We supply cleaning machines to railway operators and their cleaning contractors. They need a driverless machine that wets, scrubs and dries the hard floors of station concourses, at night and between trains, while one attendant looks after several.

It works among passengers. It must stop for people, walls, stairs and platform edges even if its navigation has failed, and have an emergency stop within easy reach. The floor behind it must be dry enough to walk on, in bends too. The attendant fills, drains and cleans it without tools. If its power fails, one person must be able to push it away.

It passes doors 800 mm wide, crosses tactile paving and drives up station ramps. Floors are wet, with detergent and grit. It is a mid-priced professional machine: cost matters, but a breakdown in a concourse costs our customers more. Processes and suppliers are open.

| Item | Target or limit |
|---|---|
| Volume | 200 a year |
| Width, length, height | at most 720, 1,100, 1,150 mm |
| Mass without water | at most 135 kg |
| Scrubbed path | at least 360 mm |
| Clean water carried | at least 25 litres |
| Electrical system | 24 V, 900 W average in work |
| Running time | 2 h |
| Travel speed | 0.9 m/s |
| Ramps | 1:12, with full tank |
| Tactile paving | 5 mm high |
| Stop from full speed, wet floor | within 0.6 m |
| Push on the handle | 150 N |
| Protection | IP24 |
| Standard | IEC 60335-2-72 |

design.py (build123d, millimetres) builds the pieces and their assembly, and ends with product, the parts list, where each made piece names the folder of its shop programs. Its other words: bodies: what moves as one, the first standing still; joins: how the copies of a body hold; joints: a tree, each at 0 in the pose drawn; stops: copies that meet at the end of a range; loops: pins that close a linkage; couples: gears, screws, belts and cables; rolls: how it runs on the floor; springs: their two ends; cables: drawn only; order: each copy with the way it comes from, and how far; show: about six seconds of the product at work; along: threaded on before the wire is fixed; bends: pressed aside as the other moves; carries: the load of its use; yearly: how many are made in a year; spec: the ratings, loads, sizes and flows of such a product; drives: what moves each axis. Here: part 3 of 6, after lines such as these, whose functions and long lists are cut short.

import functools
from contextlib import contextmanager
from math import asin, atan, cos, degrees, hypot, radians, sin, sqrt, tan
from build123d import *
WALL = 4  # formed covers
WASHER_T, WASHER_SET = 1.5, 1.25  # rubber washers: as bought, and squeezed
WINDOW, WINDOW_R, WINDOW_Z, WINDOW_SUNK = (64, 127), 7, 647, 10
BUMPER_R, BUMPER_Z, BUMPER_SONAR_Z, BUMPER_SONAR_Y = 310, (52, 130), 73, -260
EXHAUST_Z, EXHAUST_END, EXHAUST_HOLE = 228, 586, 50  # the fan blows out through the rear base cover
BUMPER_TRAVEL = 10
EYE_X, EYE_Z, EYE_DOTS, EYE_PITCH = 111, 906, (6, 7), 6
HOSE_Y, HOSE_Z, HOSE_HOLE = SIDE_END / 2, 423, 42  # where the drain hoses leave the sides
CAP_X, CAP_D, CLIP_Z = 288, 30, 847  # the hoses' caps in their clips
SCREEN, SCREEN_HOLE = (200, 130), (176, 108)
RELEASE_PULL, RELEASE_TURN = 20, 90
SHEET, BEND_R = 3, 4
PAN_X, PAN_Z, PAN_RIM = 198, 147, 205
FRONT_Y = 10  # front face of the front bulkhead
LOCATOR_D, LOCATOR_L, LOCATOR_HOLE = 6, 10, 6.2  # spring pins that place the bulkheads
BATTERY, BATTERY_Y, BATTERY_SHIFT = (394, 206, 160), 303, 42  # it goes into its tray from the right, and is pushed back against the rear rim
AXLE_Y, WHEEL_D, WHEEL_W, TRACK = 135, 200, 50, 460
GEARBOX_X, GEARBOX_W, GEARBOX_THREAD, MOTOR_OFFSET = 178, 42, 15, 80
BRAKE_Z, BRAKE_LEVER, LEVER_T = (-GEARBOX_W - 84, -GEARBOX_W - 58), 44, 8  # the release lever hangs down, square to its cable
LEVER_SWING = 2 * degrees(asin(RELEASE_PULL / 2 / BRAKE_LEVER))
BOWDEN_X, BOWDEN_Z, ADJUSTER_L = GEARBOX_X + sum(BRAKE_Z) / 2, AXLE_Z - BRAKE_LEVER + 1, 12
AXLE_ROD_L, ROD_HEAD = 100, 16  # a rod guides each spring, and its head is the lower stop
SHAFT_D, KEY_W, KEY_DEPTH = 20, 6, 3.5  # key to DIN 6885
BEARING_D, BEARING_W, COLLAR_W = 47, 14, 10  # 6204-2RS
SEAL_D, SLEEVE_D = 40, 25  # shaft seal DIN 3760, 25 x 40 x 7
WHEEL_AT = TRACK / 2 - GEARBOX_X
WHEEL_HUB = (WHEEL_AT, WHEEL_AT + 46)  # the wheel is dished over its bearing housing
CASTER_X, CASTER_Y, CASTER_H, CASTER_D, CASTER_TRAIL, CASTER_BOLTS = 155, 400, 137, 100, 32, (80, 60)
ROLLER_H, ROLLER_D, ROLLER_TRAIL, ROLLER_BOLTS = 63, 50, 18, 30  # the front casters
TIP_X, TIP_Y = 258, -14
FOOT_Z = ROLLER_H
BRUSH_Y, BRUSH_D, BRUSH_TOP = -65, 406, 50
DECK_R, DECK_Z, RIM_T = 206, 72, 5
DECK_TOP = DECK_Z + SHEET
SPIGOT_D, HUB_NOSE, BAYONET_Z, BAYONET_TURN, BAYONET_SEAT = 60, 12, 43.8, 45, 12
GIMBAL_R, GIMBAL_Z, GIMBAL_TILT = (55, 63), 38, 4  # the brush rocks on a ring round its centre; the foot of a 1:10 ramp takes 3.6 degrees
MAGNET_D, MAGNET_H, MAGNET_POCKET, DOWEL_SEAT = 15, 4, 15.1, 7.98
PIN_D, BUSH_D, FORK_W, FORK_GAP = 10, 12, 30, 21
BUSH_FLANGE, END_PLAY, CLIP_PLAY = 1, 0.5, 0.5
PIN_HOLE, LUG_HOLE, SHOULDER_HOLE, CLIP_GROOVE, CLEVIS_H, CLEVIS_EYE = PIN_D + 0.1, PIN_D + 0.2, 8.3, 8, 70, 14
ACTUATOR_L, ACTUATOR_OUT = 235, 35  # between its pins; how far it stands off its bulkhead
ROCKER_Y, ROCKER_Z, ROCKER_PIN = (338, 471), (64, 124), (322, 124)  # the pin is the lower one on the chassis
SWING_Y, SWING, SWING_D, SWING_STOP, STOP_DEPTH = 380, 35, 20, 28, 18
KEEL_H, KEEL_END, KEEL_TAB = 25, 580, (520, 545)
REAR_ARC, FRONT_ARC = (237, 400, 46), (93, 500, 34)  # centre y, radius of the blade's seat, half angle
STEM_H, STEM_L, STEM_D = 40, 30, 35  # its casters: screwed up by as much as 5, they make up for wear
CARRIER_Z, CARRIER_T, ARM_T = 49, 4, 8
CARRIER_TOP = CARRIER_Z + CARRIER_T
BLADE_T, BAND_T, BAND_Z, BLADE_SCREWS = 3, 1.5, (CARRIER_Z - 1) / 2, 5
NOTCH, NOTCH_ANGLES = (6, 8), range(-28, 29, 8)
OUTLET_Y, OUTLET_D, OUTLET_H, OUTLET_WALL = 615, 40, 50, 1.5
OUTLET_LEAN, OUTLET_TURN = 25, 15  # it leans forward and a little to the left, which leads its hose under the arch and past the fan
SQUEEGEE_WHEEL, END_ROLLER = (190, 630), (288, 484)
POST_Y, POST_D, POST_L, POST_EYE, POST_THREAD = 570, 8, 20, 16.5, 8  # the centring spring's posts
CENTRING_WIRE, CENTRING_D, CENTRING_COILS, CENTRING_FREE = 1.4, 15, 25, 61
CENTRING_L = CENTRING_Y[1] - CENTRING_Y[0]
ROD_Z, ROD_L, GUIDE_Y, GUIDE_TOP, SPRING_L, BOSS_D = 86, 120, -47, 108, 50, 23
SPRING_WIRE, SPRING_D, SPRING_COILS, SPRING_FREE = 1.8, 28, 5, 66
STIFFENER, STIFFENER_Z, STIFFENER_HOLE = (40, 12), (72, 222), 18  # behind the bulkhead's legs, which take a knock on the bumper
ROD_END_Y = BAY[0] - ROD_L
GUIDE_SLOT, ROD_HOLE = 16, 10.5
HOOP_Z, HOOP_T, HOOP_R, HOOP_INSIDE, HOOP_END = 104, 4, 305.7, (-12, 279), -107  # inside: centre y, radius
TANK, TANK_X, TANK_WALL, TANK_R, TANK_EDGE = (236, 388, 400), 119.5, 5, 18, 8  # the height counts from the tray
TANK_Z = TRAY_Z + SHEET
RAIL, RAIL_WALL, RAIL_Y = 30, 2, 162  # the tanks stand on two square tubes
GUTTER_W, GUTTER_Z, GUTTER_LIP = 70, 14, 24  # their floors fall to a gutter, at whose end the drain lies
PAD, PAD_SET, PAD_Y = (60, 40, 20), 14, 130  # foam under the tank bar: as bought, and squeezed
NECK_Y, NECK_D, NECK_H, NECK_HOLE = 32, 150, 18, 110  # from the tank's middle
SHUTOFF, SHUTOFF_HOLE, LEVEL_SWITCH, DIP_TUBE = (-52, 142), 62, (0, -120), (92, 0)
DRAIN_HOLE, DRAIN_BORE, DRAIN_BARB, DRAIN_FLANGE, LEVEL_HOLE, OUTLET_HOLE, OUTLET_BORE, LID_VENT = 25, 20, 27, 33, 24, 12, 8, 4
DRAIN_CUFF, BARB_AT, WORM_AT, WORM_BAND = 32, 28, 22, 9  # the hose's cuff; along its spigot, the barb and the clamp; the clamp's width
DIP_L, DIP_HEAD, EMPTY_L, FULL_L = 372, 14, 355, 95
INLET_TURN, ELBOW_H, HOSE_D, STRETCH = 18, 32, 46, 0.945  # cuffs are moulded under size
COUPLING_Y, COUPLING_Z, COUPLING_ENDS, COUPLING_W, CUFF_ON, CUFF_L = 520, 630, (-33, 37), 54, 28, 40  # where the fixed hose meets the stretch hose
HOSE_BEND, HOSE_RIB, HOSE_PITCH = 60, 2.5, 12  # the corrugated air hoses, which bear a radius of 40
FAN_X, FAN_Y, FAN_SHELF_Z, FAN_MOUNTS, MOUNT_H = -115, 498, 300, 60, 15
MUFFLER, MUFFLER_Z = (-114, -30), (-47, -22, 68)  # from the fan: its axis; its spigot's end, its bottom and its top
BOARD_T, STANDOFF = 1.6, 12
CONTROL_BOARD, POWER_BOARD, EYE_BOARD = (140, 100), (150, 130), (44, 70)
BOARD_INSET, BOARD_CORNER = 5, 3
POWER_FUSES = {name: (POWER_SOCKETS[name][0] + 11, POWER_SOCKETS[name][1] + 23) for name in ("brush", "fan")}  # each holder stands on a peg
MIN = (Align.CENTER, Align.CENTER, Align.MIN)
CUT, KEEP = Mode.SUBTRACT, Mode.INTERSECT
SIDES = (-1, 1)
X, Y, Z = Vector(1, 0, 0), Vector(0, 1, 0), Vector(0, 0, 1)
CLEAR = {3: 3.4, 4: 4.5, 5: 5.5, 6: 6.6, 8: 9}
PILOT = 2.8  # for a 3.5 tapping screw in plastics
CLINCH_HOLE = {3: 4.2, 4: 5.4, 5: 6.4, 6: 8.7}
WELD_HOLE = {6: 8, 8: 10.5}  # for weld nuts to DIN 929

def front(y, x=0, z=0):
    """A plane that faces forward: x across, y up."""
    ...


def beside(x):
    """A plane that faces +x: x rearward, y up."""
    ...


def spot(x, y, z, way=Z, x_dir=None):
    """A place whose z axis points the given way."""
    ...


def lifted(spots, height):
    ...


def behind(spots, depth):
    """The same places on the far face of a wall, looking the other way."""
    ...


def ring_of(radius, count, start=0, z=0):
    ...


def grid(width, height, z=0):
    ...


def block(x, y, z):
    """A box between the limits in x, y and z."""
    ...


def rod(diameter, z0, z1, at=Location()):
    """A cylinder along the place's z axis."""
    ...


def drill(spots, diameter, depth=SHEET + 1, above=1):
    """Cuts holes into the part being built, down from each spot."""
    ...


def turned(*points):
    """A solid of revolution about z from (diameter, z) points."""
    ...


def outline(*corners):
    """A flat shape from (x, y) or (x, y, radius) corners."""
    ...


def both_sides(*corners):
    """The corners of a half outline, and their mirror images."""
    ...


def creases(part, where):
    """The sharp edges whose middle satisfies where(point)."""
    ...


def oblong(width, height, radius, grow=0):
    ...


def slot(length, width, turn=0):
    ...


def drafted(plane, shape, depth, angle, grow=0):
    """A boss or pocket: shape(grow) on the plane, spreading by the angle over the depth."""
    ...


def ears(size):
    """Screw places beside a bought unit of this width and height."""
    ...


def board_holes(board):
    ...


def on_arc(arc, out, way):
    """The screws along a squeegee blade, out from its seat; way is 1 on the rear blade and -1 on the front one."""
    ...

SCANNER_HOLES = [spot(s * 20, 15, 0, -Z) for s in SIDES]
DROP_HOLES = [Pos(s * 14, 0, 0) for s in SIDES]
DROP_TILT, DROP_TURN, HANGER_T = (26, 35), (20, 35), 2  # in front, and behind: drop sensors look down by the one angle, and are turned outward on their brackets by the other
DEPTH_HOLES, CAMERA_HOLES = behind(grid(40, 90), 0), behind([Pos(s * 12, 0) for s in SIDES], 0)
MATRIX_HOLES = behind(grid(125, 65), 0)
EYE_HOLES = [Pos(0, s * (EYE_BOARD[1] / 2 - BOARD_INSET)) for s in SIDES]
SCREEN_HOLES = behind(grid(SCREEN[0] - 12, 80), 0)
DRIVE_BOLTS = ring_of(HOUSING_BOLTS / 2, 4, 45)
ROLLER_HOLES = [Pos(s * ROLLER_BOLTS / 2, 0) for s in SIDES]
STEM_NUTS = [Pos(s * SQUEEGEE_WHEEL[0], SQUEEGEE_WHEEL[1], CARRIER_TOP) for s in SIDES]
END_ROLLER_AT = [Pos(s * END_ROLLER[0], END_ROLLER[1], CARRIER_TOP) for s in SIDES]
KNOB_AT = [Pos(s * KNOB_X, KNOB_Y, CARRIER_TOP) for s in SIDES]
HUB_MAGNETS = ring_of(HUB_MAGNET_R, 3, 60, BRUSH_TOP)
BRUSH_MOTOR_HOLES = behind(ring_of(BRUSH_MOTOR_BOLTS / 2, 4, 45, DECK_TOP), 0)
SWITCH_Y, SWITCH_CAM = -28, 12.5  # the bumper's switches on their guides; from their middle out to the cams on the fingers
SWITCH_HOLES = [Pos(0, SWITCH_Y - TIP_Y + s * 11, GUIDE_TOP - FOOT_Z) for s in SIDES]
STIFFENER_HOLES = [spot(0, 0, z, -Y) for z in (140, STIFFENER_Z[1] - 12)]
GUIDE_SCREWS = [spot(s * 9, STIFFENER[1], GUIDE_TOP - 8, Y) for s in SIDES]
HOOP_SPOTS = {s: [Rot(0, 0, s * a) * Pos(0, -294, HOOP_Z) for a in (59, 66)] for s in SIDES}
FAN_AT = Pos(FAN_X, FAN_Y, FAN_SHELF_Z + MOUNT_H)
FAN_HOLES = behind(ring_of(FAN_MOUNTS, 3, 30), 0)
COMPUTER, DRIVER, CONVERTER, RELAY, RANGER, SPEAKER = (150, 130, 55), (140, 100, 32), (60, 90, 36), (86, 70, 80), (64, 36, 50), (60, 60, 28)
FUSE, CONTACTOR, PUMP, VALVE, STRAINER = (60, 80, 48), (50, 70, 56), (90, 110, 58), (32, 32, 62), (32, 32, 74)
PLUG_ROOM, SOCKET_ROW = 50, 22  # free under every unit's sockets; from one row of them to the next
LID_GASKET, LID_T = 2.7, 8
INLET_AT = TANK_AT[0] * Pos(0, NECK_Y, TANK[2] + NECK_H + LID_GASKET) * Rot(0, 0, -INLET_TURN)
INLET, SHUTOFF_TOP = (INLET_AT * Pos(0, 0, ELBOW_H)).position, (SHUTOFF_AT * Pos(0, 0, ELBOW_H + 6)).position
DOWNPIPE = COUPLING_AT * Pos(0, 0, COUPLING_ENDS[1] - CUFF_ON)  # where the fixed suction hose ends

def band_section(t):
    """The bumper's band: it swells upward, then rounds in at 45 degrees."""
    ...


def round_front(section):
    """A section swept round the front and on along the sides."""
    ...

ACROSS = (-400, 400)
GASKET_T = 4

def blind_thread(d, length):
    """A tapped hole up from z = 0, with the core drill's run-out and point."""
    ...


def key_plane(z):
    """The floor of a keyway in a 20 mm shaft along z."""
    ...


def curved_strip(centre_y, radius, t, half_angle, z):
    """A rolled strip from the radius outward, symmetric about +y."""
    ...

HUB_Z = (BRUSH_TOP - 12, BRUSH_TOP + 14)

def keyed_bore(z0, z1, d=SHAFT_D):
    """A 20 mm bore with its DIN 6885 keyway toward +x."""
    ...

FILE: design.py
def make_centring_spring():
    """Keeps the lifted squeegee straight; its hooks sit in the eyes of the two posts."""
    with BuildPart() as part:
        add(turned((CENTRING_D, 0), (CENTRING_D, CENTRING_L), (CENTRING_D - 2 * CENTRING_WIRE, CENTRING_L), (CENTRING_D - 2 * CENTRING_WIRE, 0)))
    return part.part


SWING_TOP = ROCKER_Z[1] + 1.7


def make_swing_pin():
    d, arm_top, low = SWING_D - 0.04, CARRIER_TOP + ARM_T, CARRIER_TOP - KEEL_H
    with BuildPart() as part:
        add(turned((0, low), (SWING_D - 2, low), (SWING_D, low + 1), (SWING_D, arm_top), (28, arm_top), (28, ROCKER_Z[0] - 1.7), (d, ROCKER_Z[0] - 1.7), (d, SWING_TOP - 1), (d - 2, SWING_TOP), (0, SWING_TOP)))
        add(spot(0, 0, SWING_TOP, -Z) * blind_thread(8, 16), mode=CUT)
    return part.part


def make_squeegee_carrier():
    with BuildPart() as part:
        with BuildSketch(Plane.XY.offset(CARRIER_Z)):
            with Locations((0, REAR_ARC[0])):
                Circle(REAR_ARC[1] + 5)
            with Locations((0, FRONT_ARC[0])):
                Circle(FRONT_ARC[1] - 5, mode=CUT)
            add(outline(*both_sides((END_ROLLER[0] + 10, END_ROLLER[1]), (END_ROLLER[0] + 10, 700))), mode=KEEP)
            for s in SIDES:
                x, y = s * SQUEEGEE_WHEEL[0], SQUEEGEE_WHEEL[1]
                add(outline((x - 20, y - 58), (x + 20, y - 58), (x + 20, y + 15, 8), (x - 20, y + 15, 8)))
                with Locations((s * (END_ROLLER[0] - 3), END_ROLLER[1] + 6)):
                    Circle(21)
            with Locations((0, OUTLET_Y)):
                Circle(OUTLET_D / 2 - OUTLET_WALL, mode=CUT)
        extrude(amount=CARRIER_T)
        drill(KNOB_AT + STEM_NUTS, WELD_HOLE[8], CARRIER_T + 1)
        drill(END_ROLLER_AT, SHOULDER_HOLE, CARRIER_T + 1)
    return part.part


def blade_layer(arc, way, out, t, z, hole):
    """One strip of a blade's stack, from out to out + t beyond the blade's seat."""
    with BuildPart() as part:
        add(curved_strip(arc[0], arc[1] + min(way * out, way * (out + t)), t, arc[2], z))
        drill(on_arc(arc, out + t, way), hole, t + 1)
    return part.part


WALL_Z, BLADE_Z, BAND_SPAN = (BAND_Z - 7, CARRIER_Z), (0, 2 * BAND_Z), (BAND_Z - 7, BAND_Z + 7)


def make_rear_wall():
    return blade_layer(REAR_ARC, 1, -RIM_T, RIM_T, WALL_Z, 5)


def make_front_wall():
    return blade_layer(FRONT_ARC, -1, -RIM_T, RIM_T, WALL_Z, 5)


def make_rear_blade():
    return blade_layer(REAR_ARC, 1, 0, BLADE_T, BLADE_Z, CLEAR[5])


def make_front_blade():
    """The notches let the water in; the wall shuts those of the upper edge."""
    (width, height), y = NOTCH, (FRONT_ARC[1] - 6, FRONT_ARC[1] + 3)
    with BuildPart() as part:
        add(blade_layer(FRONT_ARC, -1, 0, BLADE_T, BLADE_Z, CLEAR[5]))
        add([Pos(0, FRONT_ARC[0]) * Rot(0, 0, a) * block((-width / 2, width / 2), y, (z - height, z + height)) for a in NOTCH_ANGLES for z in BLADE_Z], mode=CUT)
    return part.part


def make_rear_band():
    return blade_layer(REAR_ARC, 1, BLADE_T, BAND_T, BAND_SPAN, CLEAR[5])


def make_front_band():
    return blade_layer(FRONT_ARC, -1, BLADE_T, BAND_T, BAND_SPAN, CLEAR[5])


def suction_tube(length):
    with BuildPart() as part:
        with BuildSketch():
            Circle(OUTLET_D / 2)
            Circle(OUTLET_D / 2 - OUTLET_WALL, mode=CUT)
        extrude(amount=length)
    return part.part


def make_suction_outlet():
    """Its foot is cut on the slant, and stands flat on the carrier."""
    with BuildPart() as part:
        add(Pos(0, 0, -OUTLET_D) * suction_tube(OUTLET_D + OUTLET_H))
        split(bisect_by=Plane.XY.rotated((-OUTLET_LEAN, 0, 0)))
    return part.part


def make_hose_coupling():
    return suction_tube(COUPLING_ENDS[1] - COUPLING_ENDS[0])


def make_end_roller():
    with BuildPart() as part:
        add(turned((PIN_D + 0.1, 0), (22, 0), (24, 1), (56, 1), (60, 3), (60, 9.6), (56, 11.6), (PIN_D + 0.1, 11.6)))
    return part.part


# ================================================================ Bumper's mounting
GUIDE_W, GUIDE_BACK, GUIDE_H = 42, FRONT_Y - TIP_Y, GUIDE_TOP - FOOT_Z
GUIDE_BORE, GUIDE_PILOT, GUIDE_THREAD = spot(0, GUIDE_BACK, ROD_Z - FOOT_Z, Y), 2.3, 17
GUIDE_SECTION = [(GUIDE_Y - TIP_Y, SHEET), (GUIDE_BACK - 5, SHEET), (GUIDE_BACK, SHEET + 5), (GUIDE_BACK, GUIDE_H), (GUIDE_Y - TIP_Y, GUIDE_H)]
GUIDE_THREADS = [spot(at.position.X, GUIDE_BACK, at.position.Z - FOOT_Z, Y) for at in GUIDE_SCREWS]
STIFFENER_BORE = spot(0, STIFFENER[1], ROD_Z, Y)


def make_leg_stiffener():
    """The head of the bumper's rod runs in its large hole."""
    width, thickness = STIFFENER
    with BuildPart() as part:
        add(block((-width / 2, width / 2), (0, thickness), STIFFENER_Z))
        drill([STIFFENER_BORE], STIFFENER_HOLE, thickness + 1)
        drill(GUIDE_SCREWS, CLEAR[5], thickness + 1)
        drill(STIFFENER_HOLES, 5, thickness + 1)
    return part.part


def guide_slot():
    return Plane(GUIDE_BORE.position, x_dir=X, z_dir=Y) * slot(GUIDE_SLOT, LUG_HOLE)


def make_bumper_guide():
    """Sits in the corner of the bulkhead's leg and foot; its origin is that of the front caster under it."""
    with BuildPart() as part:
        extrude(beside(0) * outline(*GUIDE_SECTION), GUIDE_W / 2, both=True)
        extrude(guide_slot(), GUIDE_Y - FRONT_Y, mode=CUT)
        add([at * blind_thread(5, GUIDE_THREAD) for at in behind(GUIDE_THREADS, 0)], mode=CUT)
        drill(lifted(ROLLER_HOLES, GUIDE_H), CLEAR[5], GUIDE_H)
        drill(SWITCH_HOLES, GUIDE_PILOT, 11)
    return part.part


def bumper_block(side):
    """Bonded inside the bumper. Its boss holds the rod, guides the spring and is the rear stop; the finger works the switch."""
    seat, x = GUIDE_Y - SPRING_L, side * TIP_X
    with BuildPart() as part:
        add(block((x - side * 14, x + side * 26), (seat - 70, seat), (ROD_Z - 22, GUIDE_TOP + 9)))
        add(round_front(band_section(WALL + 0.1)), mode=KEEP)
        add(block(ACROSS, (-400, HOOP_END), (HOOP_Z, BUMPER_Z[1])), mode=CUT)
        drill(HOOP_SPOTS[side], PILOT, 12)
        cam = [(SWITCH_CAM, seat), (SWITCH_CAM, SWITCH_Y - 18.5), (SWITCH_CAM + 2, SWITCH_Y - 16.5), (20, SWITCH_Y - 16.5), (20, seat)]
        extrude(Plane.XY.offset(GUIDE_TOP + 1) * outline(*[(x + side * out, y) for out, y in cam]), 8, Z)
        boss = spot(x, seat, ROD_Z, Y)
        add(boss * turned((0, 0), (BOSS_D, 0), (BOSS_D, SPRING_L - BUMPER_TRAVEL - 1), (BOSS_D - 2, SPRING_L - BUMPER_TRAVEL), (0, SPRING_L - BUMPER_TRAVEL)))
        add(spot(x, ROD_END_Y, ROD_Z, Y) * turned((0, -16), (9, -16), (9, 0), (LUG_HOLE, 0), (LUG_HOLE, SPRING_L), (0, SPRING_L)), mode=CUT)  # threaded insert, then the rod's seat
    return part.part


def make_right_bumper_block():
    return bumper_block(-1)


def make_left_bumper_block():
    return bumper_block(1)


def make_bumper_hoop():
    """Backs the band and ties its blocks, so that a push anywhere moves the rods and doesn't spread the arch."""
    with BuildPart() as part:
        with BuildSketch(Plane.XY.offset(HOOP_Z)):
            Circle(HOOP_R)
            with Locations((0, HOOP_INSIDE[0])):
                Circle(HOOP_INSIDE[1], mode=CUT)
            add(outline(*both_sides((BUMPER_R, HOOP_END - 0.2), (BUMPER_R, -BUMPER_R))), mode=KEEP)
        extrude(amount=HOOP_T)
        drill(lifted(HOOP_SPOTS[-1] + HOOP_SPOTS[1], HOOP_T), 4, HOOP_T + 1)
    return part.part


def make_bumper_spring():
    with BuildPart() as part:
        add(turned((SPRING_D, 0), (SPRING_D, SPRING_L), (SPRING_D - 2 * SPRING_WIRE, SPRING_L), (SPRING_D - 2 * SPRING_WIRE, 0)))
    return part.part


# ================================================================ Tanks: one mould serves both; the origin is under a tank's middle
def tank_section(t):
    """Seen from the side: two flat lands, and between them a floor that falls to the gutter."""
    end, top, half = TANK[1] / 2 - t, TANK[2] - t, GUTTER_W / 2 - t * tan(radians(22.5))
    return outline(*both_sides((half, GUTTER_Z + t, 12 - t), (half + GUTTER_LIP - GUTTER_Z, GUTTER_LIP + t, 6 + t), (RAIL_Y - RAIL / 2, RAIL + t),
                               (end, RAIL + t, TANK_R - t), (end, top, TANK_R - t)))


@functools.cache
def tank_form(t):
    width, length, height = TANK
    with BuildPart() as form:
        extrude(beside(0) * tank_section(t), width / 2 - t, both=True)
        fillet([edge for face in form.faces().filter_by(Plane.YZ) for edge in face.edges()], TANK_EDGE - t)
        # Two beads round the tank stiffen its sides.
        for z in (150, 280):
            with BuildPart(mode=CUT):
                edge = 10 + t * tan(radians(15))
                add(block((-width, width), (-length, length), (z - edge - 32, z + edge + 32)))
                waist = functools.partial(oblong, width - 24, length - 24, TANK_EDGE)
                add([drafted(Plane.XY.offset(z + up * edge), waist, up * 32, 30, -t) for up in SIDES], mode=CUT)
                extrude(Plane.XY.offset(z) * waist(-t), edge, both=True, mode=CUT)
        add(Pos(0, NECK_Y) * rod(NECK_D - 2 * t, height - t - 1, height + NECK_H - t))
        fillet(form.edges().group_by(Axis.Z)[-1], 9 - t)
        fillet(creases(form.part, lambda p: p.Z > height - t - 1), 4 + t)
    return form.part


def drain_spot(side):
    return spot(side * TANK[0] / 2, 0, HOSE_Z - TANK_Z, side * X)


LEVEL_SPOT, SHUTOFF_SPOT, DIP_SPOT = (Pos(*at, TANK[2]) for at in (LEVEL_SWITCH, SHUTOFF, DIP_TUBE))
NECK_SPOT = Pos(0, NECK_Y, TANK[2] + NECK_H)


def tank(side):
    with BuildPart() as part:
        add(tank_form(0))
        add(tank_form(TANK_WALL), mode=CUT)
        drill([NECK_SPOT], NECK_HOLE, TANK_WALL + 1)
        drill([drain_spot(side)], DRAIN_HOLE, TANK_WALL + 1)
        drill([LEVEL_SPOT], LEVEL_HOLE, TANK_WALL + 1)
    return part.part


def make_recovery_tank():
    with BuildPart() as part:
        add(tank(-1))
        drill([SHUTOFF_SPOT], SHUTOFF_HOLE, TANK_WALL + 1)
    return part.part


def make_solution_tank():
    with BuildPart() as part:
        add(tank(1))
        drill([DIP_SPOT], LEVEL_HOLE, TANK_WALL + 1)
    return part.part


def make_drain_spigot():
    """The hose's clamp sits behind the barb."""
    d, barb = DRAIN_HOLE, BARB_AT
    with BuildPart() as part:
        add(turned((DRAIN_BORE, -4), (d - 1.1, -4), (d - 0.1, -3.5), (d - 0.1, 0), (DRAIN_FLANGE, 0), (DRAIN_FLANGE, 5), (d, 5), (d, barb), (DRAIN_BARB, barb), (DRAIN_BARB, barb + 2), (23, 37), (DRAIN_BORE, 37)))
    return part.part


def make_outlet_spigot():
    """The tank tray's drain."""
    d = OUTLET_HOLE
    with BuildPart() as part:
        add(turned((OUTLET_BORE, -SHEET), (d - 1.1, -SHEET), (d - 0.1, 0.5 - SHEET), (d - 0.1, 0), (20, 0), (20, 3), (d, 3), (d, 22), (d - 1.5, 24), (OUTLET_BORE, 24)))
    return part.part


def tank_lid(hole):
    """Lies on the neck, in which its collar centres it."""
    with BuildPart() as part:
        add(turned((hole, -7), (100, -7), (102, -6), (102, 0), (NECK_D - 1, 0), (NECK_D, 0.5), (NECK_D, LID_T - 1), (NECK_D - 2, LID_T), (hole, LID_T)))
    return part.part


def make_recovery_lid():
    return tank_lid(OUTLET_D + 0.1)


def make_solution_lid():
    return tank_lid(LID_VENT)


def make_lid_gasket():
    """Soft foam, which the suction squeezes to LID_GASKET."""
    with BuildPart() as part:
        with BuildSketch():
            Circle(68)
            Circle(60, mode=CUT)
        extrude(amount=GASKET_T)
    return part.part


# ================================================================ Boards
def bare_board(size, holes, pegs=()):
    with BuildPart() as part:
        extrude(oblong(*size, BOARD_CORNER), BOARD_T)
        drill(lifted(holes, BOARD_T), 3.2)
        if pegs:
            drill(lifted(pegs, BOARD_T), 2.4)
    return part.part


def make_control_board():
    return bare_board(CONTROL_BOARD, board_holes(CONTROL_BOARD))


def make_power_board():
    return bare_board(POWER_BOARD, board_holes(POWER_BOARD), [Pos(*at) for at in POWER_FUSES.values()])


def make_eye_board():
    return bare_board(EYE_BOARD, EYE_HOLES)


EYE_GRID = [((i - (EYE_DOTS[0] - 1) / 2) * EYE_PITCH, (j - (EYE_DOTS[1] - 1) / 2) * EYE_PITCH) for i in range(EYE_DOTS[0]) for j in range(EYE_DOTS[1])]
LENS_FOOT = 4


def make_eye_lens():
    """One light pipe over each LED, on a plate with two feet."""
    with BuildPart() as part:
        with BuildSketch(Plane.XY.offset(LENS_FOOT - 1.5)):
            RectangleRounded(EYE_DOTS[0] * EYE_PITCH, EYE_DOTS[1] * EYE_PITCH, 2)
            SlotOverall(EYE_BOARD[1] - 2, 8, rotation=90)
        extrude(amount=1.5)
        add([rod(8, 0, LENS_FOOT - 1.5, at) for at in EYE_HOLES])
        add([rod(3.5, LENS_FOOT, LENS_FOOT + 2, Pos(*dot)) for dot in EYE_GRID])
        drill(lifted(EYE_HOLES, LENS_FOOT), CLEAR[3], LENS_FOOT + 1)
    return part.part


# ================================================================ Standard parts
BUTTON_HEAD = {3: (5.7, 1.65, 2), 4: (7.6, 2.2, 2.5), 5: (9.5, 2.75, 3), 6: (10.5, 3.3, 4), 8: (14, 4.4, 5)}  # ISO 7380: head, height, key
CAP_HEAD = {5: (8.5, 5, 4), 6: (10, 6, 5), 8: (13, 8, 6)}  # ISO 4762
THIN_NUT = (13, 4)  # ISO 4035 M8: across flats, height
LOCK_NUT = {4: (7, 3.8, 5), 8: (13, 6.8, 9.2)}  # ISO 10511: across flats, hexagon, height
WELD_NUT = {6: (11, 5), 8: (14, 6.5)}  # DIN 929: across flats, height
CLINCH_BODY = {4: (7.9, 2), 5: (8.7, 2), 6: (11, 4)}


def hexagon(across, z0, z1):
    with BuildPart() as part:
        with BuildSketch(Plane.XY.offset(z0)):
            RegularPolygon(across / 2, 6, major_radius=False)
        extrude(amount=z1 - z0)
    return part.part


def tube(outside, bore, z0, z1):
    return turned((bore, z0), (outside, z0), (outside, z1), (bore, z1))


def button_screw(d, length):
    head, height, key = BUTTON_HEAD[d]
    with BuildPart() as part:
        add(turned((0, -length), (d - 0.8, -length), (d, 0.4 - length), (d, 0), (head, 0), (head, 0.15 * height), (0.85 * head, 0.55 * height), (0.5 * head, height), (0, height)))
        add(hexagon(key, 0.35 * height, height + 1), mode=CUT)
    return part.part


def cap_screw(d, length):
    head, height, key = CAP_HEAD[d]
    with BuildPart() as part:
        add(turned((0, -length), (d - 1.2, -length), (d, 0.6 - length), (d, 0), (head, 0), (head, 0.9 * height), (0.9 * head, height), (0, height)))
        add(hexagon(key, 0.45 * height, height + 1), mode=CUT)
    return part.part


def tapping_screw(d, length):
    with BuildPart() as part:
        add(turned((0, -length), (0.6, -length), (d, 0.8 * d - length), (d, 0), (1.9 * d, 0), (1.9 * d, 0.45 * d), (1.25 * d, 0.83 * d), (0, 0.83 * d)))
        add([Rot(0, 0, a) * block((-0.5 * d, 0.5 * d), (-0.3, 0.3), (0.35 * d, d)) for a in (0, 90)], mode=CUT)
    return part.part


def shoulder_screw(length):
    """ISO 7379, 10 mm with an M8 end; the shoulder's end bears at z = 0."""
    with BuildPart() as part:
        add(turned((0, -13), (6.8, -13), (8, -12.4), (8, 0), (PIN_D - 0.03, 0), (PIN_D - 0.03, length), (ROD_HEAD, length), (ROD_HEAD, length + 6.3), (14.6, length + 7), (0, length + 7)))
        add(hexagon(5, length + 3, length + 8), mode=CUT)
    return part.part


def lock_nut(d):
    across, flats, height = LOCK_NUT[d]
    with BuildPart() as part:
        add([hexagon(across, 0, flats), turned((0, flats), (0.94 * across, flats), (0.8 * across, height), (0, height))])
        add(rod(d, 0, height), mode=CUT)
    return part.part


def make_thin_nut():
    with BuildPart() as part:
        add(hexagon(THIN_NUT[0], 0, THIN_NUT[1]))
        add(rod(8, 0, THIN_NUT[1]), mode=CUT)
    return part.part


def make_thumb_screw():
    return turned((0, -10), (4.2, -10), (5, -9.6), (5, 0), (19, 0), (20, 0.5), (20, 3.5), (19, 4), (0, 4))


def make_spring_pin():
    return turned((3.6, 0), (5, 0), (LOCATOR_D, 1), (LOCATOR_D, LOCATOR_L - 1), (5, LOCATOR_L), (3.6, LOCATOR_L))


def hose_clamp(d):
    """A worm-drive band round a hose of this diameter; its screw is turned from +y."""
    with BuildPart() as part:
        add(tube(d + 1.4, d, -WORM_BAND / 2, WORM_BAND / 2))
        add(block((d / 2 + 0.3, d / 2 + 9), (-8, 8), (-6, 6)))
        add(spot(d / 2 + 5, 8, 0, Y) * hexagon(7, 0, 7))
    return part.part


def clinch_nut(d):
    body, height = CLINCH_BODY[d]
    return turned((d, -0.9), (CLINCH_HOLE[d], -0.9), (CLINCH_HOLE[d], 0), (body, 0), (body, height), (d, height))


def weld_nut(d):
    across, height = WELD_NUT[d]
    with BuildPart() as part:
        add([hexagon(across, 0, height), rod(WELD_HOLE[d] - 0.2, -0.7, 0)])
        add(rod(d, -1, height), mode=CUT)
    return part.part


def make_spring_post():
    with BuildPart() as part:
        add(turned((0, -POST_THREAD), (6, -POST_THREAD), (6, 0), (POST_D, 0), (POST_D, POST_L), (0, POST_L)))
        add(hexagon(10, 0, 5))
        add(rod(3, -POST_D, POST_D, spot(0, 0, POST_EYE, Y)), mode=CUT)
    return part.part


def make_insert():
    return tube(9, 8, -12, 0)


def make_standoff():
    return tube(CLINCH_HOLE[3], 3, 0, STANDOFF)


def make_e_clip():
    with BuildPart() as part:
        add(tube(16, 8, 0, 1))
        extrude(outline((0, -3.3), (4, -3.3), (9, -5), (9, 5), (4, 3.3), (0, 3.3)), 1, Z, mode=CUT)
    return part.part


def make_dowel():
    return turned((0, 0), (6.4, 0), (8, 0.8), (8, 23.2), (6.4, 24), (0, 24))


def make_magnet():
    return rod(MAGNET_D, 0, MAGNET_H)


def key(length):
    with BuildPart() as part:
        extrude(slot(length, KEY_W, 90), KEY_W)
    return part.part


def make_bearing_inner():
    return tube(28.6, SHAFT_D, 0, BEARING_W)


def make_bearing_outer():
    return turned((28.8, 0.3), (39, 0.3), (39, 0), (BEARING_D - 0.6, 0), (BEARING_D, 0.3), (BEARING_D, BEARING_W - 0.3), (BEARING_D - 0.6, BEARING_W), (39, BEARING_W), (39, BEARING_W - 0.3), (28.8, BEARING_W - 0.3))


def make_shaft_seal():
    return turned((SEAL_D, 0), (SEAL_D, 7), (28, 7), (SLEEVE_D, 2), (SLEEVE_D, 1), (28, 1), (30, 5.5), (37, 5.5), (37, 0))


def flanged_bush(bore, length):
    """The flange lies on z = 0."""
    return turned((bore + 0.04, BUSH_FLANGE), (bore + 8, BUSH_FLANGE), (bore + 8, 0), (bore + 2, 0), (bore + 2, -length), (bore + 0.04, -length))


def make_panel_nut():
    with BuildPart() as part:
        add(hexagon(27, 0, 5))
        add(rod(22, 0, 5), mode=CUT)
    return part.part


def rubber_washer(hole, diameter):
    return turned((hole, 0), (diameter, 0), (diameter, WASHER_T), (hole, WASHER_T))


def grommet(hole):
    return turned((hole - 8, 2), (hole + 6, 2), (hole + 6, 0), (hole, 0), (hole, -SHEET), (hole + 2.4, -SHEET), (hole - 1, -SHEET - 2), (hole - 8, -SHEET - 2))


# ================================================================ Bought drives and wheels
def make_wheel_gearbox():
    with BuildPart() as part:
        extrude(oblong(MOTOR_OFFSET + 78, 80, 20).moved(Pos(MOTOR_OFFSET / 2 + 1, 0)), GEARBOX_W, -Z)
        chamfer(part.edges().group_by(Axis.Z)[0], 6)
        add([rod(32.2, -GEARBOX_W, 0), rod(40, -1.5, 0), rod(60.4, -30.2, -11.8)], mode=CUT)
        drill(DRIVE_BOLTS, 8, GEARBOX_THREAD)
    return part.part


def make_wheel_gearbox_output():
    with BuildPart() as part:
        add([rod(32, -GEARBOX_W + 1, -2), rod(60, -30, -12)])
        add(keyed_bore(-GEARBOX_W, 0), mode=CUT)
    return part.part


def make_wheel_motor():
    with BuildPart() as part:
        add(block((-39, 39), (-39, 39), (BRAKE_Z[1], -GEARBOX_W)))
        chamfer(part.edges().filter_by(Axis.Z), 12)
    return part.part


LEVER_Z = (sum(BRAKE_Z) / 2 - LEVER_T / 2, sum(BRAKE_Z) / 2 + LEVER_T / 2)


def make_wheel_brake():
    """Two bridges over the lever's ring end its swing."""
    with BuildPart() as part:
        add(rod(70, *BRAKE_Z))
        add([Rot(0, 0, s * LEVER_SWING / 2) * block((32, 41), (s * (LEVER_T / 2 + 0.05), s * 10), (LEVER_Z[0] - 4, LEVER_Z[1] + 4)) for s in SIDES])
        add(tube(71, 60, LEVER_Z[0] - 0.1, LEVER_Z[1] + 0.1), mode=CUT)
    return part.part


def make_brake_lever():
    """A cam ring round the brake, which its cable turns; the brake's springs bring it back."""
    with BuildPart() as part:
        add([tube(70, 60.1, *LEVER_Z), block((32, BRAKE_LEVER + 5), (-LEVER_T / 2, LEVER_T / 2), LEVER_Z)])
    return part.part


def make_bowden_adjuster():
    """The sheath ends in its head."""
    with BuildPart() as part:
        add([rod(8, -ADJUSTER_L, 0), hexagon(13, 0, 4), rod(9, 4, ADJUSTER_L)])
        add(rod(5.2, -ADJUSTER_L, ADJUSTER_L), mode=CUT)
    return part.part


def make_wheel_encoder():
    return rod(48, BRAKE_Z[0] - 18, BRAKE_Z[0])


def make_wheel_centre():
    (h0, h1), mid, rim = WHEEL_HUB, WHEEL_AT, WHEEL_D - 30
    with BuildPart() as part:
        add(turned((0, h0), (rim - 16, h0), (rim - 10, mid - 24), (rim, mid - 24), (rim, mid + 24), (rim - 10, mid + 24), (rim - 16, h0 + 10), (52, h0 + 10), (48, h1), (0, h1)))
        add(keyed_bore(h0, h1), mode=CUT)
        drill(ring_of(52, 5, 36, h0 + 10), 28, 11)
    return part.part


def make_tyre():
    with BuildPart() as part:
        add(tube(WHEEL_D, WHEEL_D - 30, WHEEL_AT - WHEEL_W / 2, WHEEL_AT + WHEEL_W / 2))
        fillet(part.edges().filter_by(GeomType.CIRCLE).filter_by(lambda e: e.radius > WHEEL_D / 2 - 1), 6)
    return part.part


CASTER_AXLE = spot(0, CASTER_TRAIL, CASTER_D / 2 - CASTER_H, X)
ROLLER_AXLE = spot(0, ROLLER_TRAIL, ROLLER_D / 2 - ROLLER_H, X)
STEM_AXLE = spot(0, 0, STEM_D / 2 - STEM_H, X)


def make_caster_plate():
    with BuildPart() as part:
        extrude(oblong(CASTER_BOLTS[0] + 20, CASTER_BOLTS[1] + 20, 8), -4)
        add(turned((0, -4), (64, -4), (64, -12), (14, -12), (14, -22), (24, -22), (24, -26), (0, -26)))
        drill(grid(*CASTER_BOLTS), CLEAR[8], 5)
    return part.part


def make_caster_fork():
    y, z = CASTER_AXLE.position.Y, CASTER_AXLE.position.Z
    with BuildPart() as part:
        add(tube(62, 14.1, -21.9, -12.1))
        for x in (-21, 18):
            extrude(beside(x) * outline((-20, -20), (20, -20), (y + 16, z - 12, 10), (y - 10, z - 12, 10)), 3, X)
        add(rod(12, -24, 24, CASTER_AXLE))
    return part.part


def small_wheel(diameter, width, bore, hub):
    with BuildPart() as part:
        add(tube(diameter, bore + 0.1, -width / 2, width / 2))
        fillet(part.edges().filter_by(GeomType.CIRCLE).filter_by(lambda e: e.radius > diameter / 2 - 1), width / 5)
        add(tube(2 * bore, bore + 0.1, -hub / 2, hub / 2))
    return part.part


def make_caster_wheel():
    return small_wheel(CASTER_D, 32, 12, 35.6)


def make_roller_plate():
    with BuildPart() as part:
        extrude(oblong(ROLLER_BOLTS + 12, 32, 4), -6)
        add(turned((0, -6), (10, -6), (10, -10), (16, -10), (16, -12), (0, -12)))
        drill(ROLLER_HOLES, 5, 7)
    return part.part


def make_roller_fork():
    y, z = ROLLER_AXLE.position.Y, ROLLER_AXLE.position.Z
    with BuildPart() as part:
        add(tube(38, 10.1, -9.9, -6.4))
        for x in (-13.5, 11):
            extrude(beside(x) * outline((-13, -9), (13, -9), (y + 11, z - 8, 7), (y - 7, z - 8, 7)), 2.5, X)
        add(rod(8, -13.5, 13.5, ROLLER_AXLE))
    return part.part


def make_roller_wheel():
    return small_wheel(ROLLER_D, 20, 8, 21.6)


def make_stem_wheel():
    return small_wheel(STEM_D, 14, 6, 15.6)


def make_stem_fork():
    z = STEM_AXLE.position.Z
    with BuildPart() as part:
        add([block((-10, 10), (-12, 12), (-3, 0)), rod(8, 0, STEM_L), rod(6, -10, 10, STEM_AXLE)])
        for x in (-10, 8):
            extrude(beside(x) * outline((-12, -3), (12, -3), (8, z - 8, 6), (-8, z - 8, 6)), 2, X)
    return part.part


BRUSH_KEY = (HUB_Z[0] + 14, 20)  # middle, length


def make_brush_gearmotor():
    z = DECK_TOP
    with BuildPart() as part:
        add(turned((30.2, DECK_Z), (60, DECK_Z), (60, z), (110, z), (110, z + 84), (100, z + 90), (100, z + 196), (84, z + 210), (0, z + 210), (0, z + 40.2), (50.4, z + 40.2), (50.4, z + 19.8), (30.2, z + 19.8)))
        add(block((-18, 18), (-64, -44), (z + 140, z + 180)))  # terminal box
        drill(BRUSH_MOTOR_HOLES, 8, 14, 0)
    return part.part

def make_brush_gearmotor_output():
    low, z = HUB_Z[0] + 1, DECK_TOP
    with BuildPart() as part:
        add(turned((0, low), (SHAFT_D - 2, low), (SHAFT_D - 0.02, low + 1), (SHAFT_D - 0.02, HUB_Z[1]), (30, HUB_Z[1]), (30, z + 20), (50, z + 20), (50, z + 40), (0, z + 40)))
        extrude(key_plane(BRUSH_KEY[0]) * slot(BRUSH_KEY[1], KEY_W, 90), KEY_W, mode=CUT)
        add(rod(8, low, low + 18), mode=CUT)
    return part.part


def bayonet_way(z0, z1):
    """The three ways in for the hub's pins, which lie behind them when the brush is driven."""
    return [Rot(0, 0, -BAYONET_TURN) * Pos(0, 0, -BRUSH_TOP) * at * block((-15, 9), (-9, 9), (z0, z1)) for at in HUB_MAGNETS]


TRUNNION_D, DOG_D, GIMBAL_GAP, GIMBAL_PIN_L = 8, 6, 1, 6


def gimbal_pins(r, turn):
    """On a rim of radius r: two trunnions, and two dogs that end the tilt."""
    return [rod(d, r - 2, r + GIMBAL_PIN_L, Rot(0, 0, turn + a + half) * spot(0, 0, GIMBAL_Z, X)) for d, a in ((TRUNNION_D, 0), (DOG_D, 45)) for half in (0, 180)]


def gimbal_seats(r, turn):
    """What those pins need in the next ring out."""
    tip = r + GIMBAL_PIN_L
    rise = DOG_D / 2 + tip * sin(radians(45)) * sin(radians(GIMBAL_TILT))
    return [seat for half in (0, 180) for seat in (
        rod(TRUNNION_D + 0.1, r - 2, tip + 0.1, Rot(0, 0, turn + half) * spot(0, 0, GIMBAL_Z, X)),
        Rot(0, 0, turn + 45 + half) * block((r - 2, tip + 0.5), (-DOG_D / 2 - 0.5, DOG_D / 2 + 0.5), (GIMBAL_Z - rise, GIMBAL_Z + rise)))]


def make_brush_centre():
    """The hub's pins drive it at the ends of three pockets."""
    z = (BAYONET_Z - 5, BRUSH_TOP)
    with BuildPart() as part:
        add(tube(2 * GIMBAL_R[0], SPIGOT_D + 0.6, GIMBAL_Z - 10, BRUSH_TOP - 2))
        add(gimbal_pins(GIMBAL_R[0], 0))
        add(bayonet_way(*z), mode=CUT)
        for k in range(3):
            add(Rot(0, 0, 120 * k - 30 - BAYONET_TURN / 2) * curved_strip(0, 25, 19, BAYONET_TURN / 2, z), mode=CUT)
            add(Rot(0, 0, 120 * k + 60) * block((25, 44), (-4.1, 4.1), z), mode=CUT)
    return part.part


def make_gimbal_ring():
    with BuildPart() as part:
        add(tube(2 * GIMBAL_R[1], 2 * (GIMBAL_R[0] + GIMBAL_GAP), GIMBAL_Z - 8, GIMBAL_Z + 8))
        add(gimbal_pins(GIMBAL_R[1], 90))
        add(gimbal_seats(GIMBAL_R[0], 0), mode=CUT)
    return part.part


def make_brush_block():
    """A trough with holes leads the solution to the bristles."""
    bore = 2 * (GIMBAL_R[1] + GIMBAL_GAP)
    with BuildPart() as part:
        add(turned((bore, 28), (144, 28), (148, 32), (380, 32), (380, BRUSH_TOP - 4), (186, BRUSH_TOP), (178, BRUSH_TOP - 10), (146, BRUSH_TOP - 10), (142, BRUSH_TOP), (bore, BRUSH_TOP)))
        add(gimbal_seats(GIMBAL_R[1], 90), mode=CUT)
        drill(ring_of(81, 12, 15, BRUSH_TOP), 12, 19)
    return part.part


def make_bristles():
    return turned((190, 32), (180, 0), (BRUSH_D, 0), (376, 32))


def make_brush_drive_plate():
    with BuildPart() as part:
        add(tube(2 * GIMBAL_R[0], SPIGOT_D + 0.6, BRUSH_TOP - 2, BRUSH_TOP))
        add(bayonet_way(BRUSH_TOP - 2, BRUSH_TOP), mode=CUT)
    return part.part


ACTUATOR_NECK = 57  # from its upper pin to the gearbox


def make_actuator_case():
    """Its origin is the upper pin."""
    under = -ACTUATOR_NECK - 28
    with BuildPart() as part:
        add([rod(20, -ACTUATOR_NECK, 12), rod(32, -163, under), rod(38, -160, under, Pos(36, 0))])
        extrude(Plane.XY.offset(under) * Pos(18, 0) * oblong(78, 42, 20), 28)
        add([rod(20.1, -164, -64), rod(PIN_D + 0.1, -11, 11, spot(0, 0, 0, X))], mode=CUT)
    return part.part


def make_actuator_rod():
    with BuildPart() as part:
        add(rod(20, -ACTUATOR_L - 11, -116))
        add(rod(PIN_D + 0.1, -11, 11, spot(0, 0, -ACTUATOR_L, X)), mode=CUT)
    return part.part


def make_star_knob():
    with BuildPart() as part:
        add(turned((0, -20), (8, -20), (8, 0), (18, 0), (18, 12), (40, 16), (40, 24), (34, 27), (0, 27)))
        drill(ring_of(22, 6, 0, 27), 13, 16)
    return part.part


# ================================================================ Bought water and air parts
def make_fan():
    with BuildPart() as part:
        add(turned((0, -80), (84, -80), (92, -70), (92, 0), (140, 0), (145, 4), (145, 72), (133, 80), (40, 80), (40, 108), (35, 108), (35, 70), (0, 70)))
        add(spot(-60, -30, 40, -X) * tube(40, 35, -20, 32))
        drill(FAN_HOLES, 5, 10, 0)
    return part.part


def make_muffler():
    """Pushed on the fan's exhaust horn; its spigot points down."""
    end, low, top = MUFFLER_Z
    with BuildPart() as part:
        add(Pos(*MUFFLER) * turned((0, end), (OUTLET_D, end), (OUTLET_D, low), (54, low), (54, top - 6), (46, top), (0, top)))
        add(rod(46, 14, 50, spot(-60, -30, 40, -X)))
        add([rod(40 * STRETCH, 13, 32, spot(-60, -30, 40, -X)), rod(32, 31, 54, spot(-60, -30, 40, -X)), rod(34, end - 1, top - 8, Pos(*MUFFLER))], mode=CUT)
    return part.part


def make_exhaust_elbow():
    """Leads the wet air out of the covers, over the floor sensor's bracket and away from its view."""
    start = (FAN_AT * Pos(*MUFFLER, MUFFLER_Z[1] - 1)).position
    with BuildPart() as part:
        with BuildLine():
            FilletPolyline(start, (start.X, start.Y, EXHAUST_Z), (start.X, EXHAUST_END, EXHAUST_Z), radius=36)
        with BuildSketch(Plane(start)):
            Circle(HOSE_D / 2)
            Circle(OUTLET_D * STRETCH / 2, mode=CUT)
        sweep()
    return part.part


def make_rubber_mount():
    return turned((0, -8), (5, -8), (5, 0), (15, 0), (15, MOUNT_H), (5, MOUNT_H), (5, MOUNT_H - 7), (0, MOUNT_H - 7))


def elbow(z0, z1, reach):
    """A hose elbow that rises along z and leaves toward +y."""
    with BuildPart() as part:
        with BuildLine():
            FilletPolyline((0, 0, z0), (0, 0, z1), (0, reach, z1), radius=22)
        with BuildSketch(Plane.XY.offset(z0)):
            Circle(OUTLET_D / 2)
            Circle(OUTLET_D / 2 - 2.5, mode=CUT)
        sweep()
    return part.part


def make_inlet_elbow():
    with BuildPart() as part:
        add([elbow(-7, ELBOW_H, 50), tube(52, OUTLET_D - 2, LID_T, LID_T + 2)])
    return part.part


def make_shutoff_cage():
    with BuildPart() as part:
        add([elbow(0, ELBOW_H + 6, 45), turned((35, 6), (64, 6), (64, 3), (54, 3), (54, -110), (0, -110), (0, -108), (50, -108), (50, -2), (35, -2))])
        add([Rot(0, 0, a) * block((-40, 40), (-4, 4), (-100, -20)) for a in range(0, 180, 45)], mode=CUT)
    return part.part


def air_hose(*corners):
    """A corrugated hose along the corners; its smooth cuffs go over 40 mm spigots."""
    with BuildLine() as course:
        FilletPolyline(*corners, radius=HOSE_BEND)
    path = course.wire()
    ribs = 2 * round((path.length - 2 * CUFF_L) / HOSE_PITCH)
    stations = [0, *[CUFF_L + (path.length - 2 * CUFF_L) * k / ribs for k in range(ribs + 1)], path.length]
    ways = [(path @ (s / path.length), path % (s / path.length)) for s in stations]
    planes = [Plane(point, x_dir=X - way * way.X, z_dir=way) for point, way in ways]
    outside = [HOSE_D, *[HOSE_D - 2 * HOSE_RIB * (k % 2) for k in range(ribs + 1)], HOSE_D]
    with BuildPart() as part:
        add(Solid.make_loft([Wire.make_circle(d / 2, plane) for d, plane in zip(outside, planes)], ruled=True))
        with BuildSketch(planes[0]):
            Circle(OUTLET_D * STRETCH / 2)
        sweep(path=path, mode=CUT)
    return part.part


def make_inlet_hose():
    start, turn = ((INLET_AT * Pos(0, y, ELBOW_H)).position for y in (28, 245))
    return air_hose(start, turn, (DOWNPIPE * Pos(0, 0, 65)).position, DOWNPIPE.position)


def make_fan_hose():
    turn, inlet = Vector(SHUTOFF_TOP.X, FAN_Y - 18, SHUTOFF_TOP.Z), (FAN_AT * Pos(0, 0, 86)).position
    return air_hose(SHUTOFF_TOP + Y * 25, turn, Vector(turn.X, turn.Y, 680), inlet + Z * 110, inlet)


def make_hose_cuff():
    """Either end of the squeegee's stretch hose; it goes over a 40 mm tube from z = 0."""
    return turned((OUTLET_D * STRETCH, 0), (HOSE_D + 2, 0), (HOSE_D + 2, CUFF_L - 4), (OUTLET_D + 4, CUFF_L), (OUTLET_D * STRETCH, CUFF_L))


def make_tank_pad():
    return block((-PAD[0] / 2, PAD[0] / 2), (-PAD[1] / 2, PAD[1] / 2), (-PAD[2], 0))


def make_shutoff_ball():
    return Solid.make_sphere(23)


def make_debris_basket():
    with BuildPart() as part:
        add(turned((104, 1), (117, 1), (117, 0), (106, 0), (98, -110), (0, -110), (0, -109), (96, -109)))
        add([Rot(0, 0, a) * block((-60, 60), (-3, 3), (-100, -25)) for a in range(0, 180, 15)], mode=CUT)
    return part.part


def level_switch(length):
    return turned((0, 8), (14, 8), (14, -10), (8, -10), (8, 36 - length), (22, 34 - length), (22, 8 - length), (8, 6 - length), (8, -length), (0, -length))


def make_dip_tube():
    """Draws from the gutter."""
    with BuildPart() as part:
        add(turned((6, -DIP_L), (10, -DIP_L), (10, -12), (14, -10), (14, DIP_HEAD + 7), (0, DIP_HEAD + 7), (0, DIP_HEAD + 3), (6, DIP_HEAD + 3)))
        add(barb(spot(0, 5, DIP_HEAD, Y)))
        add(rod(5.5, 0, 8, spot(0, 0, DIP_HEAD, Y)), mode=CUT)
    return part.part


def push_in_seal(bore, hole):
    return turned((bore, 3), (hole + 8, 3), (hole + 8, 0), (hole + 1.6, 0), (hole + 1.6, -8), (hole - 1, -10), (bore, -10))


def ribbed_hose(side, course, rib, bore, pitch):
    """An elbow cuff on the tank's spigot, then ribs up along the course of (x, z) points."""
    x, z = course[0]
    start = (side * (TANK_X + TANK[0] / 2 + 6), HOSE_Y, HOSE_Z)
    path = Edge.make_spline([Vector(side * x, HOSE_Y, z) for x, z in course], [Z, Z])
    count = round(path.length / pitch)
    circle = lambda d, u: Wire.make_circle(d / 2, Plane(path @ u, x_dir=Y, z_dir=path % u))
    with BuildPart() as part:
        with BuildLine():
            FilletPolyline(start, (side * x, HOSE_Y, HOSE_Z), (side * x, HOSE_Y, z), radius=20)
        with BuildSketch(Plane(start, z_dir=side * X)):
            Circle(DRAIN_CUFF / 2)
            Circle(DRAIN_HOLE * STRETCH / 2, mode=CUT)
        sweep()
        ribs = Solid.make_loft([circle(rib - 4 * (k % 2), k / (2 * count)) for k in range(2 * count + 1)], ruled=True)
        add(ribs - Solid.make_loft([circle(bore, k / 12) for k in range(13)]))
    return part.part


DRAIN_TOP, SIGHT_TOP = 772, 812


def make_drain_hose():
    return ribbed_hose(-1, [(308, 452), (307, 540), (301, 645), (CAP_X + 2, DRAIN_TOP)], 33, 24, 8)


def make_sight_hose():
    return ribbed_hose(1, [(308, 452), (309, 510), (312, 610), (299, 735), (CAP_X - 2, SIGHT_TOP)], 28, 20, 7)


def make_drain_cap():
    """The cuff with its plug, from the clip's middle: the lever's pivot, a boss outside, and a riveted tab in front."""
    low = DRAIN_TOP - CLIP_Z
    with BuildPart() as part:
        add(turned((24, low), (37, low), (37, -26), (CAP_D, -22), (CAP_D, 10), (34, 11), (34, 17), (30, 17), (30, 14), (0, 14), (0, 0), (24, 0)))
        add([rod(14, 14, 21, spot(8, 0, -30, Y)), rod(14, 14, 24, spot(0, 0, -27, X)), rod(4, 19, 20.5, spot(-11, 0, -23, Y))])
        extrude(front(19.5, -7, -27) * slot(30, 14, 90), 6, -Y)
    return part.part


def make_drain_lever():
    """Its top is rolled over for the thumb."""
    with BuildPart() as part:
        extrude(front(25) * outline((3, -38, 5), (15, -38, 5), (15, -14, 8), (21, -2, 6), (21, 24, 3), (13, 24, 3), (16, 6, 6), (3, -10, 10)), 4, -Y)
        add([block((19, 21), (6, 23), (12, 21)), rod(10, 6, 25, spot(15, 0, 23, Y))])
    return part.part


def make_drain_clamp():
    low = DRAIN_TOP - CLIP_Z
    with BuildPart() as part:
        add(tube(39, 37, low, low + 9))
        add([rod(7, 19, 28, spot(0, 0, low + 4.5, X)), rod(5, -6, 8, spot(27, 0, low + 4.5, Y)), rod(8, 8, 12, spot(27, 0, low + 4.5, Y))])
    return part.part


def make_sight_cap():
    """A plug with a collar to pull it by."""
    low = SIGHT_TOP - CLIP_Z
    return turned((20, low), (27, low), (27, -22), (CAP_D, -20), (CAP_D, 12), (34, 12), (34, 23), (32, 24), (26, 24), (26, 29), (0, 29), (0, 0), (20, 0))


# ================================================================ Bought sensors and electrics
def with_ears(size):
    """The foot of a unit that is screwed to a bulkhead."""
    width, height = size[:2]
    with BuildPart() as part:
        extrude(oblong(width + 30, height - 8 if height > 95 else 16, 4), 2)
        drill(lifted(ears(size), 2), CLEAR[4])
    return part.part


def boxed_unit(size, fins=0, rows=1):
    """A case with ears, and rows of sockets along its lower edge."""
    width, height, depth = size
    with BuildPart() as part:
        extrude(oblong(width, height, 4), depth)
        add(with_ears(size))
        add([Pos(0, 0, k * SOCKET_ROW) * block((6 - width / 2, width / 2 - 6), (-height / 2 - 6, 0), (8, 24)) for k in range(rows)])
        if fins:
            add([Pos((k - (fins - 1) / 2) * width / (fins + 1), 0) * block((-3, 3), (-height, height), (depth - 8, depth)) for k in range(fins)], mode=CUT)
    return part.part


def make_speaker():
    with BuildPart() as part:
        add(turned((0, 0), (SPEAKER[0], 0), (SPEAKER[0], SPEAKER[2]), (52, SPEAKER[2]), (16, SPEAKER[2] - 8), (0, SPEAKER[2] - 6)))
        add(with_ears(SPEAKER))
    return part.part


def barb(at):
    return at * turned((5.5, 0), (9, 0), (9, 12), (8, 14), (5.5, 14))


def make_pump():
    width, length, depth = PUMP
    with BuildPart() as part:
        add(with_ears(PUMP))
        add([rod(depth - 2, -length / 2, 20, spot(0, 0, depth / 2, Y)), block((-width / 2, width / 2), (20, length / 2), (2, 48))])
        add([barb(spot(s * 35, length / 2, 18, Y)) for s in SIDES])
    return part.part


def angle_fitting(size):
    """One barb goes through the bulkhead, the other lies along it; a coil or a bowl stands on the block."""
    with BuildPart() as part:
        add(with_ears(size))
        add([block((-16, 16), (-16, 16), (0, 30)), rod(31, 30, size[2]), barb(spot(0, -16, 18, -Y)), barb(spot(0, 0, 0, -Z))])
    return part.part


BATTERY_AT, BATTERY_PLUG = Pos(0, BATTERY_Y, PAN_RIM + SHEET), Pos(-BATTERY[0] / 2 - 24, -55, 122)


def make_battery():
    """The keyed plug and a hand hold are on the end that comes out first."""
    end = -BATTERY[0] / 2
    with BuildPart() as part:
        Box(*BATTERY, align=MIN)
        fillet(part.edges(), 6)
        add(BATTERY_PLUG * block((0, 24), (-30, 30), (-12, 12)))
        add(block((end, end + 20), (-80, 10), (60, 90)), mode=CUT)
    return part.part


def make_scanner():
    with BuildPart() as part:
        extrude(oblong(50, 50, 4), 27)
        add(turned((0, 27), (30, 27), (38, 44), (38, 62), (34, 66), (0, 66)))
        drill(SCANNER_HOLES, 3, 7, 0)
    return part.part


def distance_sensor(height, end=0):
    """Its lenses lie in a slanted face, and look ahead and down by DROP_TILT."""
    brow, chin = Vector(0, -13, -10), Vector(0, 14 * tan(radians(DROP_TILT[end])) - 13, -24)
    look = (-Y).rotate(Axis.X, DROP_TILT[end])
    with BuildPart() as part:
        extrude(beside(0) * outline((-13, 0), (10, 0), (10, -height), (chin.Y, -height), (chin.Y, chin.Z), (brow.Y, brow.Z)), 21, both=True)
        drill(DROP_HOLES, 3, 8)
        drill([spot(*((brow + chin) / 2 + X * s * 8), look) for s in SIDES], 10, 1)
    return part.part


def make_drop_sensor():
    """Looks through the window in the chin, at the floor 330 ahead of the bumper."""
    return distance_sensor(44)


def make_floor_sensor():
    """Two look out of the scanner's slot, at the floor 200 outside the tyres' tracks."""
    return distance_sensor(26)


def make_rear_floor_sensor():
    """Two look out under the rear corners, at the floor 130 outside the tyres' tracks."""
    return distance_sensor(26, 1)


def make_depth_sensor():
    depth = 47
    with BuildPart() as part:
        extrude(oblong(WINDOW[0] - 4, WINDOW[1] + 6, 4), depth)
        add(block((-25, 25), (-44, 56), (depth - 2, depth)), mode=CUT)
        add(block((-24, 24), (-48, -44), (depth, depth + 2.5)))
        drill(grid(42, 62, depth - 2), 3, 1)
        drill(DEPTH_HOLES, 4, 9, 0)
    return part.part


def make_camera():
    with BuildPart() as part:
        extrude(oblong(36, 36, 4), 44)
        add(turned((0, 44), (27, 44), (27, 74), (18, 74), (16, 71), (8, 72.5), (0, 73)))
        drill(CAMERA_HOLES, 3, 7, 0)
    return part.part


def make_sonar():
    return turned((0, 3), (11, 3), (12, 2.5), (12, -11), (0, -11))


def sonar_sleeve(hole, z0, z1):
    return tube(hole + 0.5, 11.6, z0, z1)


def make_matrix():
    """32 by 16 dots at a pitch of 5."""
    with BuildPart() as part:
        add(block((-80, 80), (-40, 40), (0, 14)))
        add([block((x - 1, x + 1), (-40, 40), (13, 14)) for x in range(-75, 76, 5)], mode=CUT)
        add([block((-80, 80), (y - 1, y + 1), (13, 14)) for y in range(-35, 36, 5)], mode=CUT)
        drill(MATRIX_HOLES, 3, 7, 0)
    return part.part


def make_screen():
    with BuildPart() as part:
        extrude(oblong(*SCREEN, 8), 8)
        extrude(oblong(*SCREEN_HOLE, 6, -1), -28)
        add(block((-77, 77), (-43, 43), (7, 8)), mode=CUT)
        drill(SCREEN_HOLES, 3, 6.5, 0)
    return part.part


def panel_unit(*head):
    """A device for a 22 mm hole: its head's (diameter, z) points over a threaded barrel."""
    return turned((0, -42), (19, -42), (19, -16), (22, -16), (22, 0), *head)


def make_stop_button():
    return panel_unit((30, 0), (30, 8), (20, 10), (20, 18), (40, 20), (40, 27), (30, 32), (0, 33))


def make_start_button():
    return panel_unit((29, 0), (29, 8), (23, 10), (23, 12), (0, 13))


def make_key_switch():
    with BuildPart() as part:
        add(panel_unit((29, 0), (29, 8), (20, 12), (0, 12)))
        add(block((-1, 1), (-5, 5), (4, 12)), mode=CUT)
    return part.part


def make_charge_socket():
    return panel_unit((28, 0), (28, 3), (24, 4), (24, 24), (21, 26), (0, 26))


LOCK_PIN, LOCK_PIN_L = 4, 18
YOKE_Z, WIRE_X = (-38, -34), 6


def make_release_case():
    """The handle's cross pin rises out of the slot, and is turned onto the top face as far as the peg."""
    r, (low, top) = LOCK_PIN / 2, YOKE_Z
    with BuildPart() as part:
        add(panel_unit((29, 0), (29, 6), (23, 10), (0, 10)))
        add(block((-r - 2.5, -r), (7, 10), (10, 10 + LOCK_PIN)))
        add([rod(8.1, low - 3, 11), *[rod(5, -43, low, Pos(s * WIRE_X, 0)) for s in SIDES]], mode=CUT)
        extrude(Plane.XY.offset(low - 0.05) * slot(17.2, 12.2), top - low + RELEASE_PULL + 0.1, mode=CUT)
        add(block((-LOCK_PIN_L / 2 - 0.2, LOCK_PIN_L / 2 + 0.2), (-r - 0.1, r + 0.1), (9 - RELEASE_PULL, 11)), mode=CUT)
    return part.part


def make_release_yoke():
    """Both wires hook into it; the handle turns in its eye."""
    with BuildPart() as part:
        extrude(Plane.XY.offset(YOKE_Z[0]) * slot(17, 12), YOKE_Z[1] - YOKE_Z[0])
        add(rod(5.1, *YOKE_Z), mode=CUT)
    return part.part
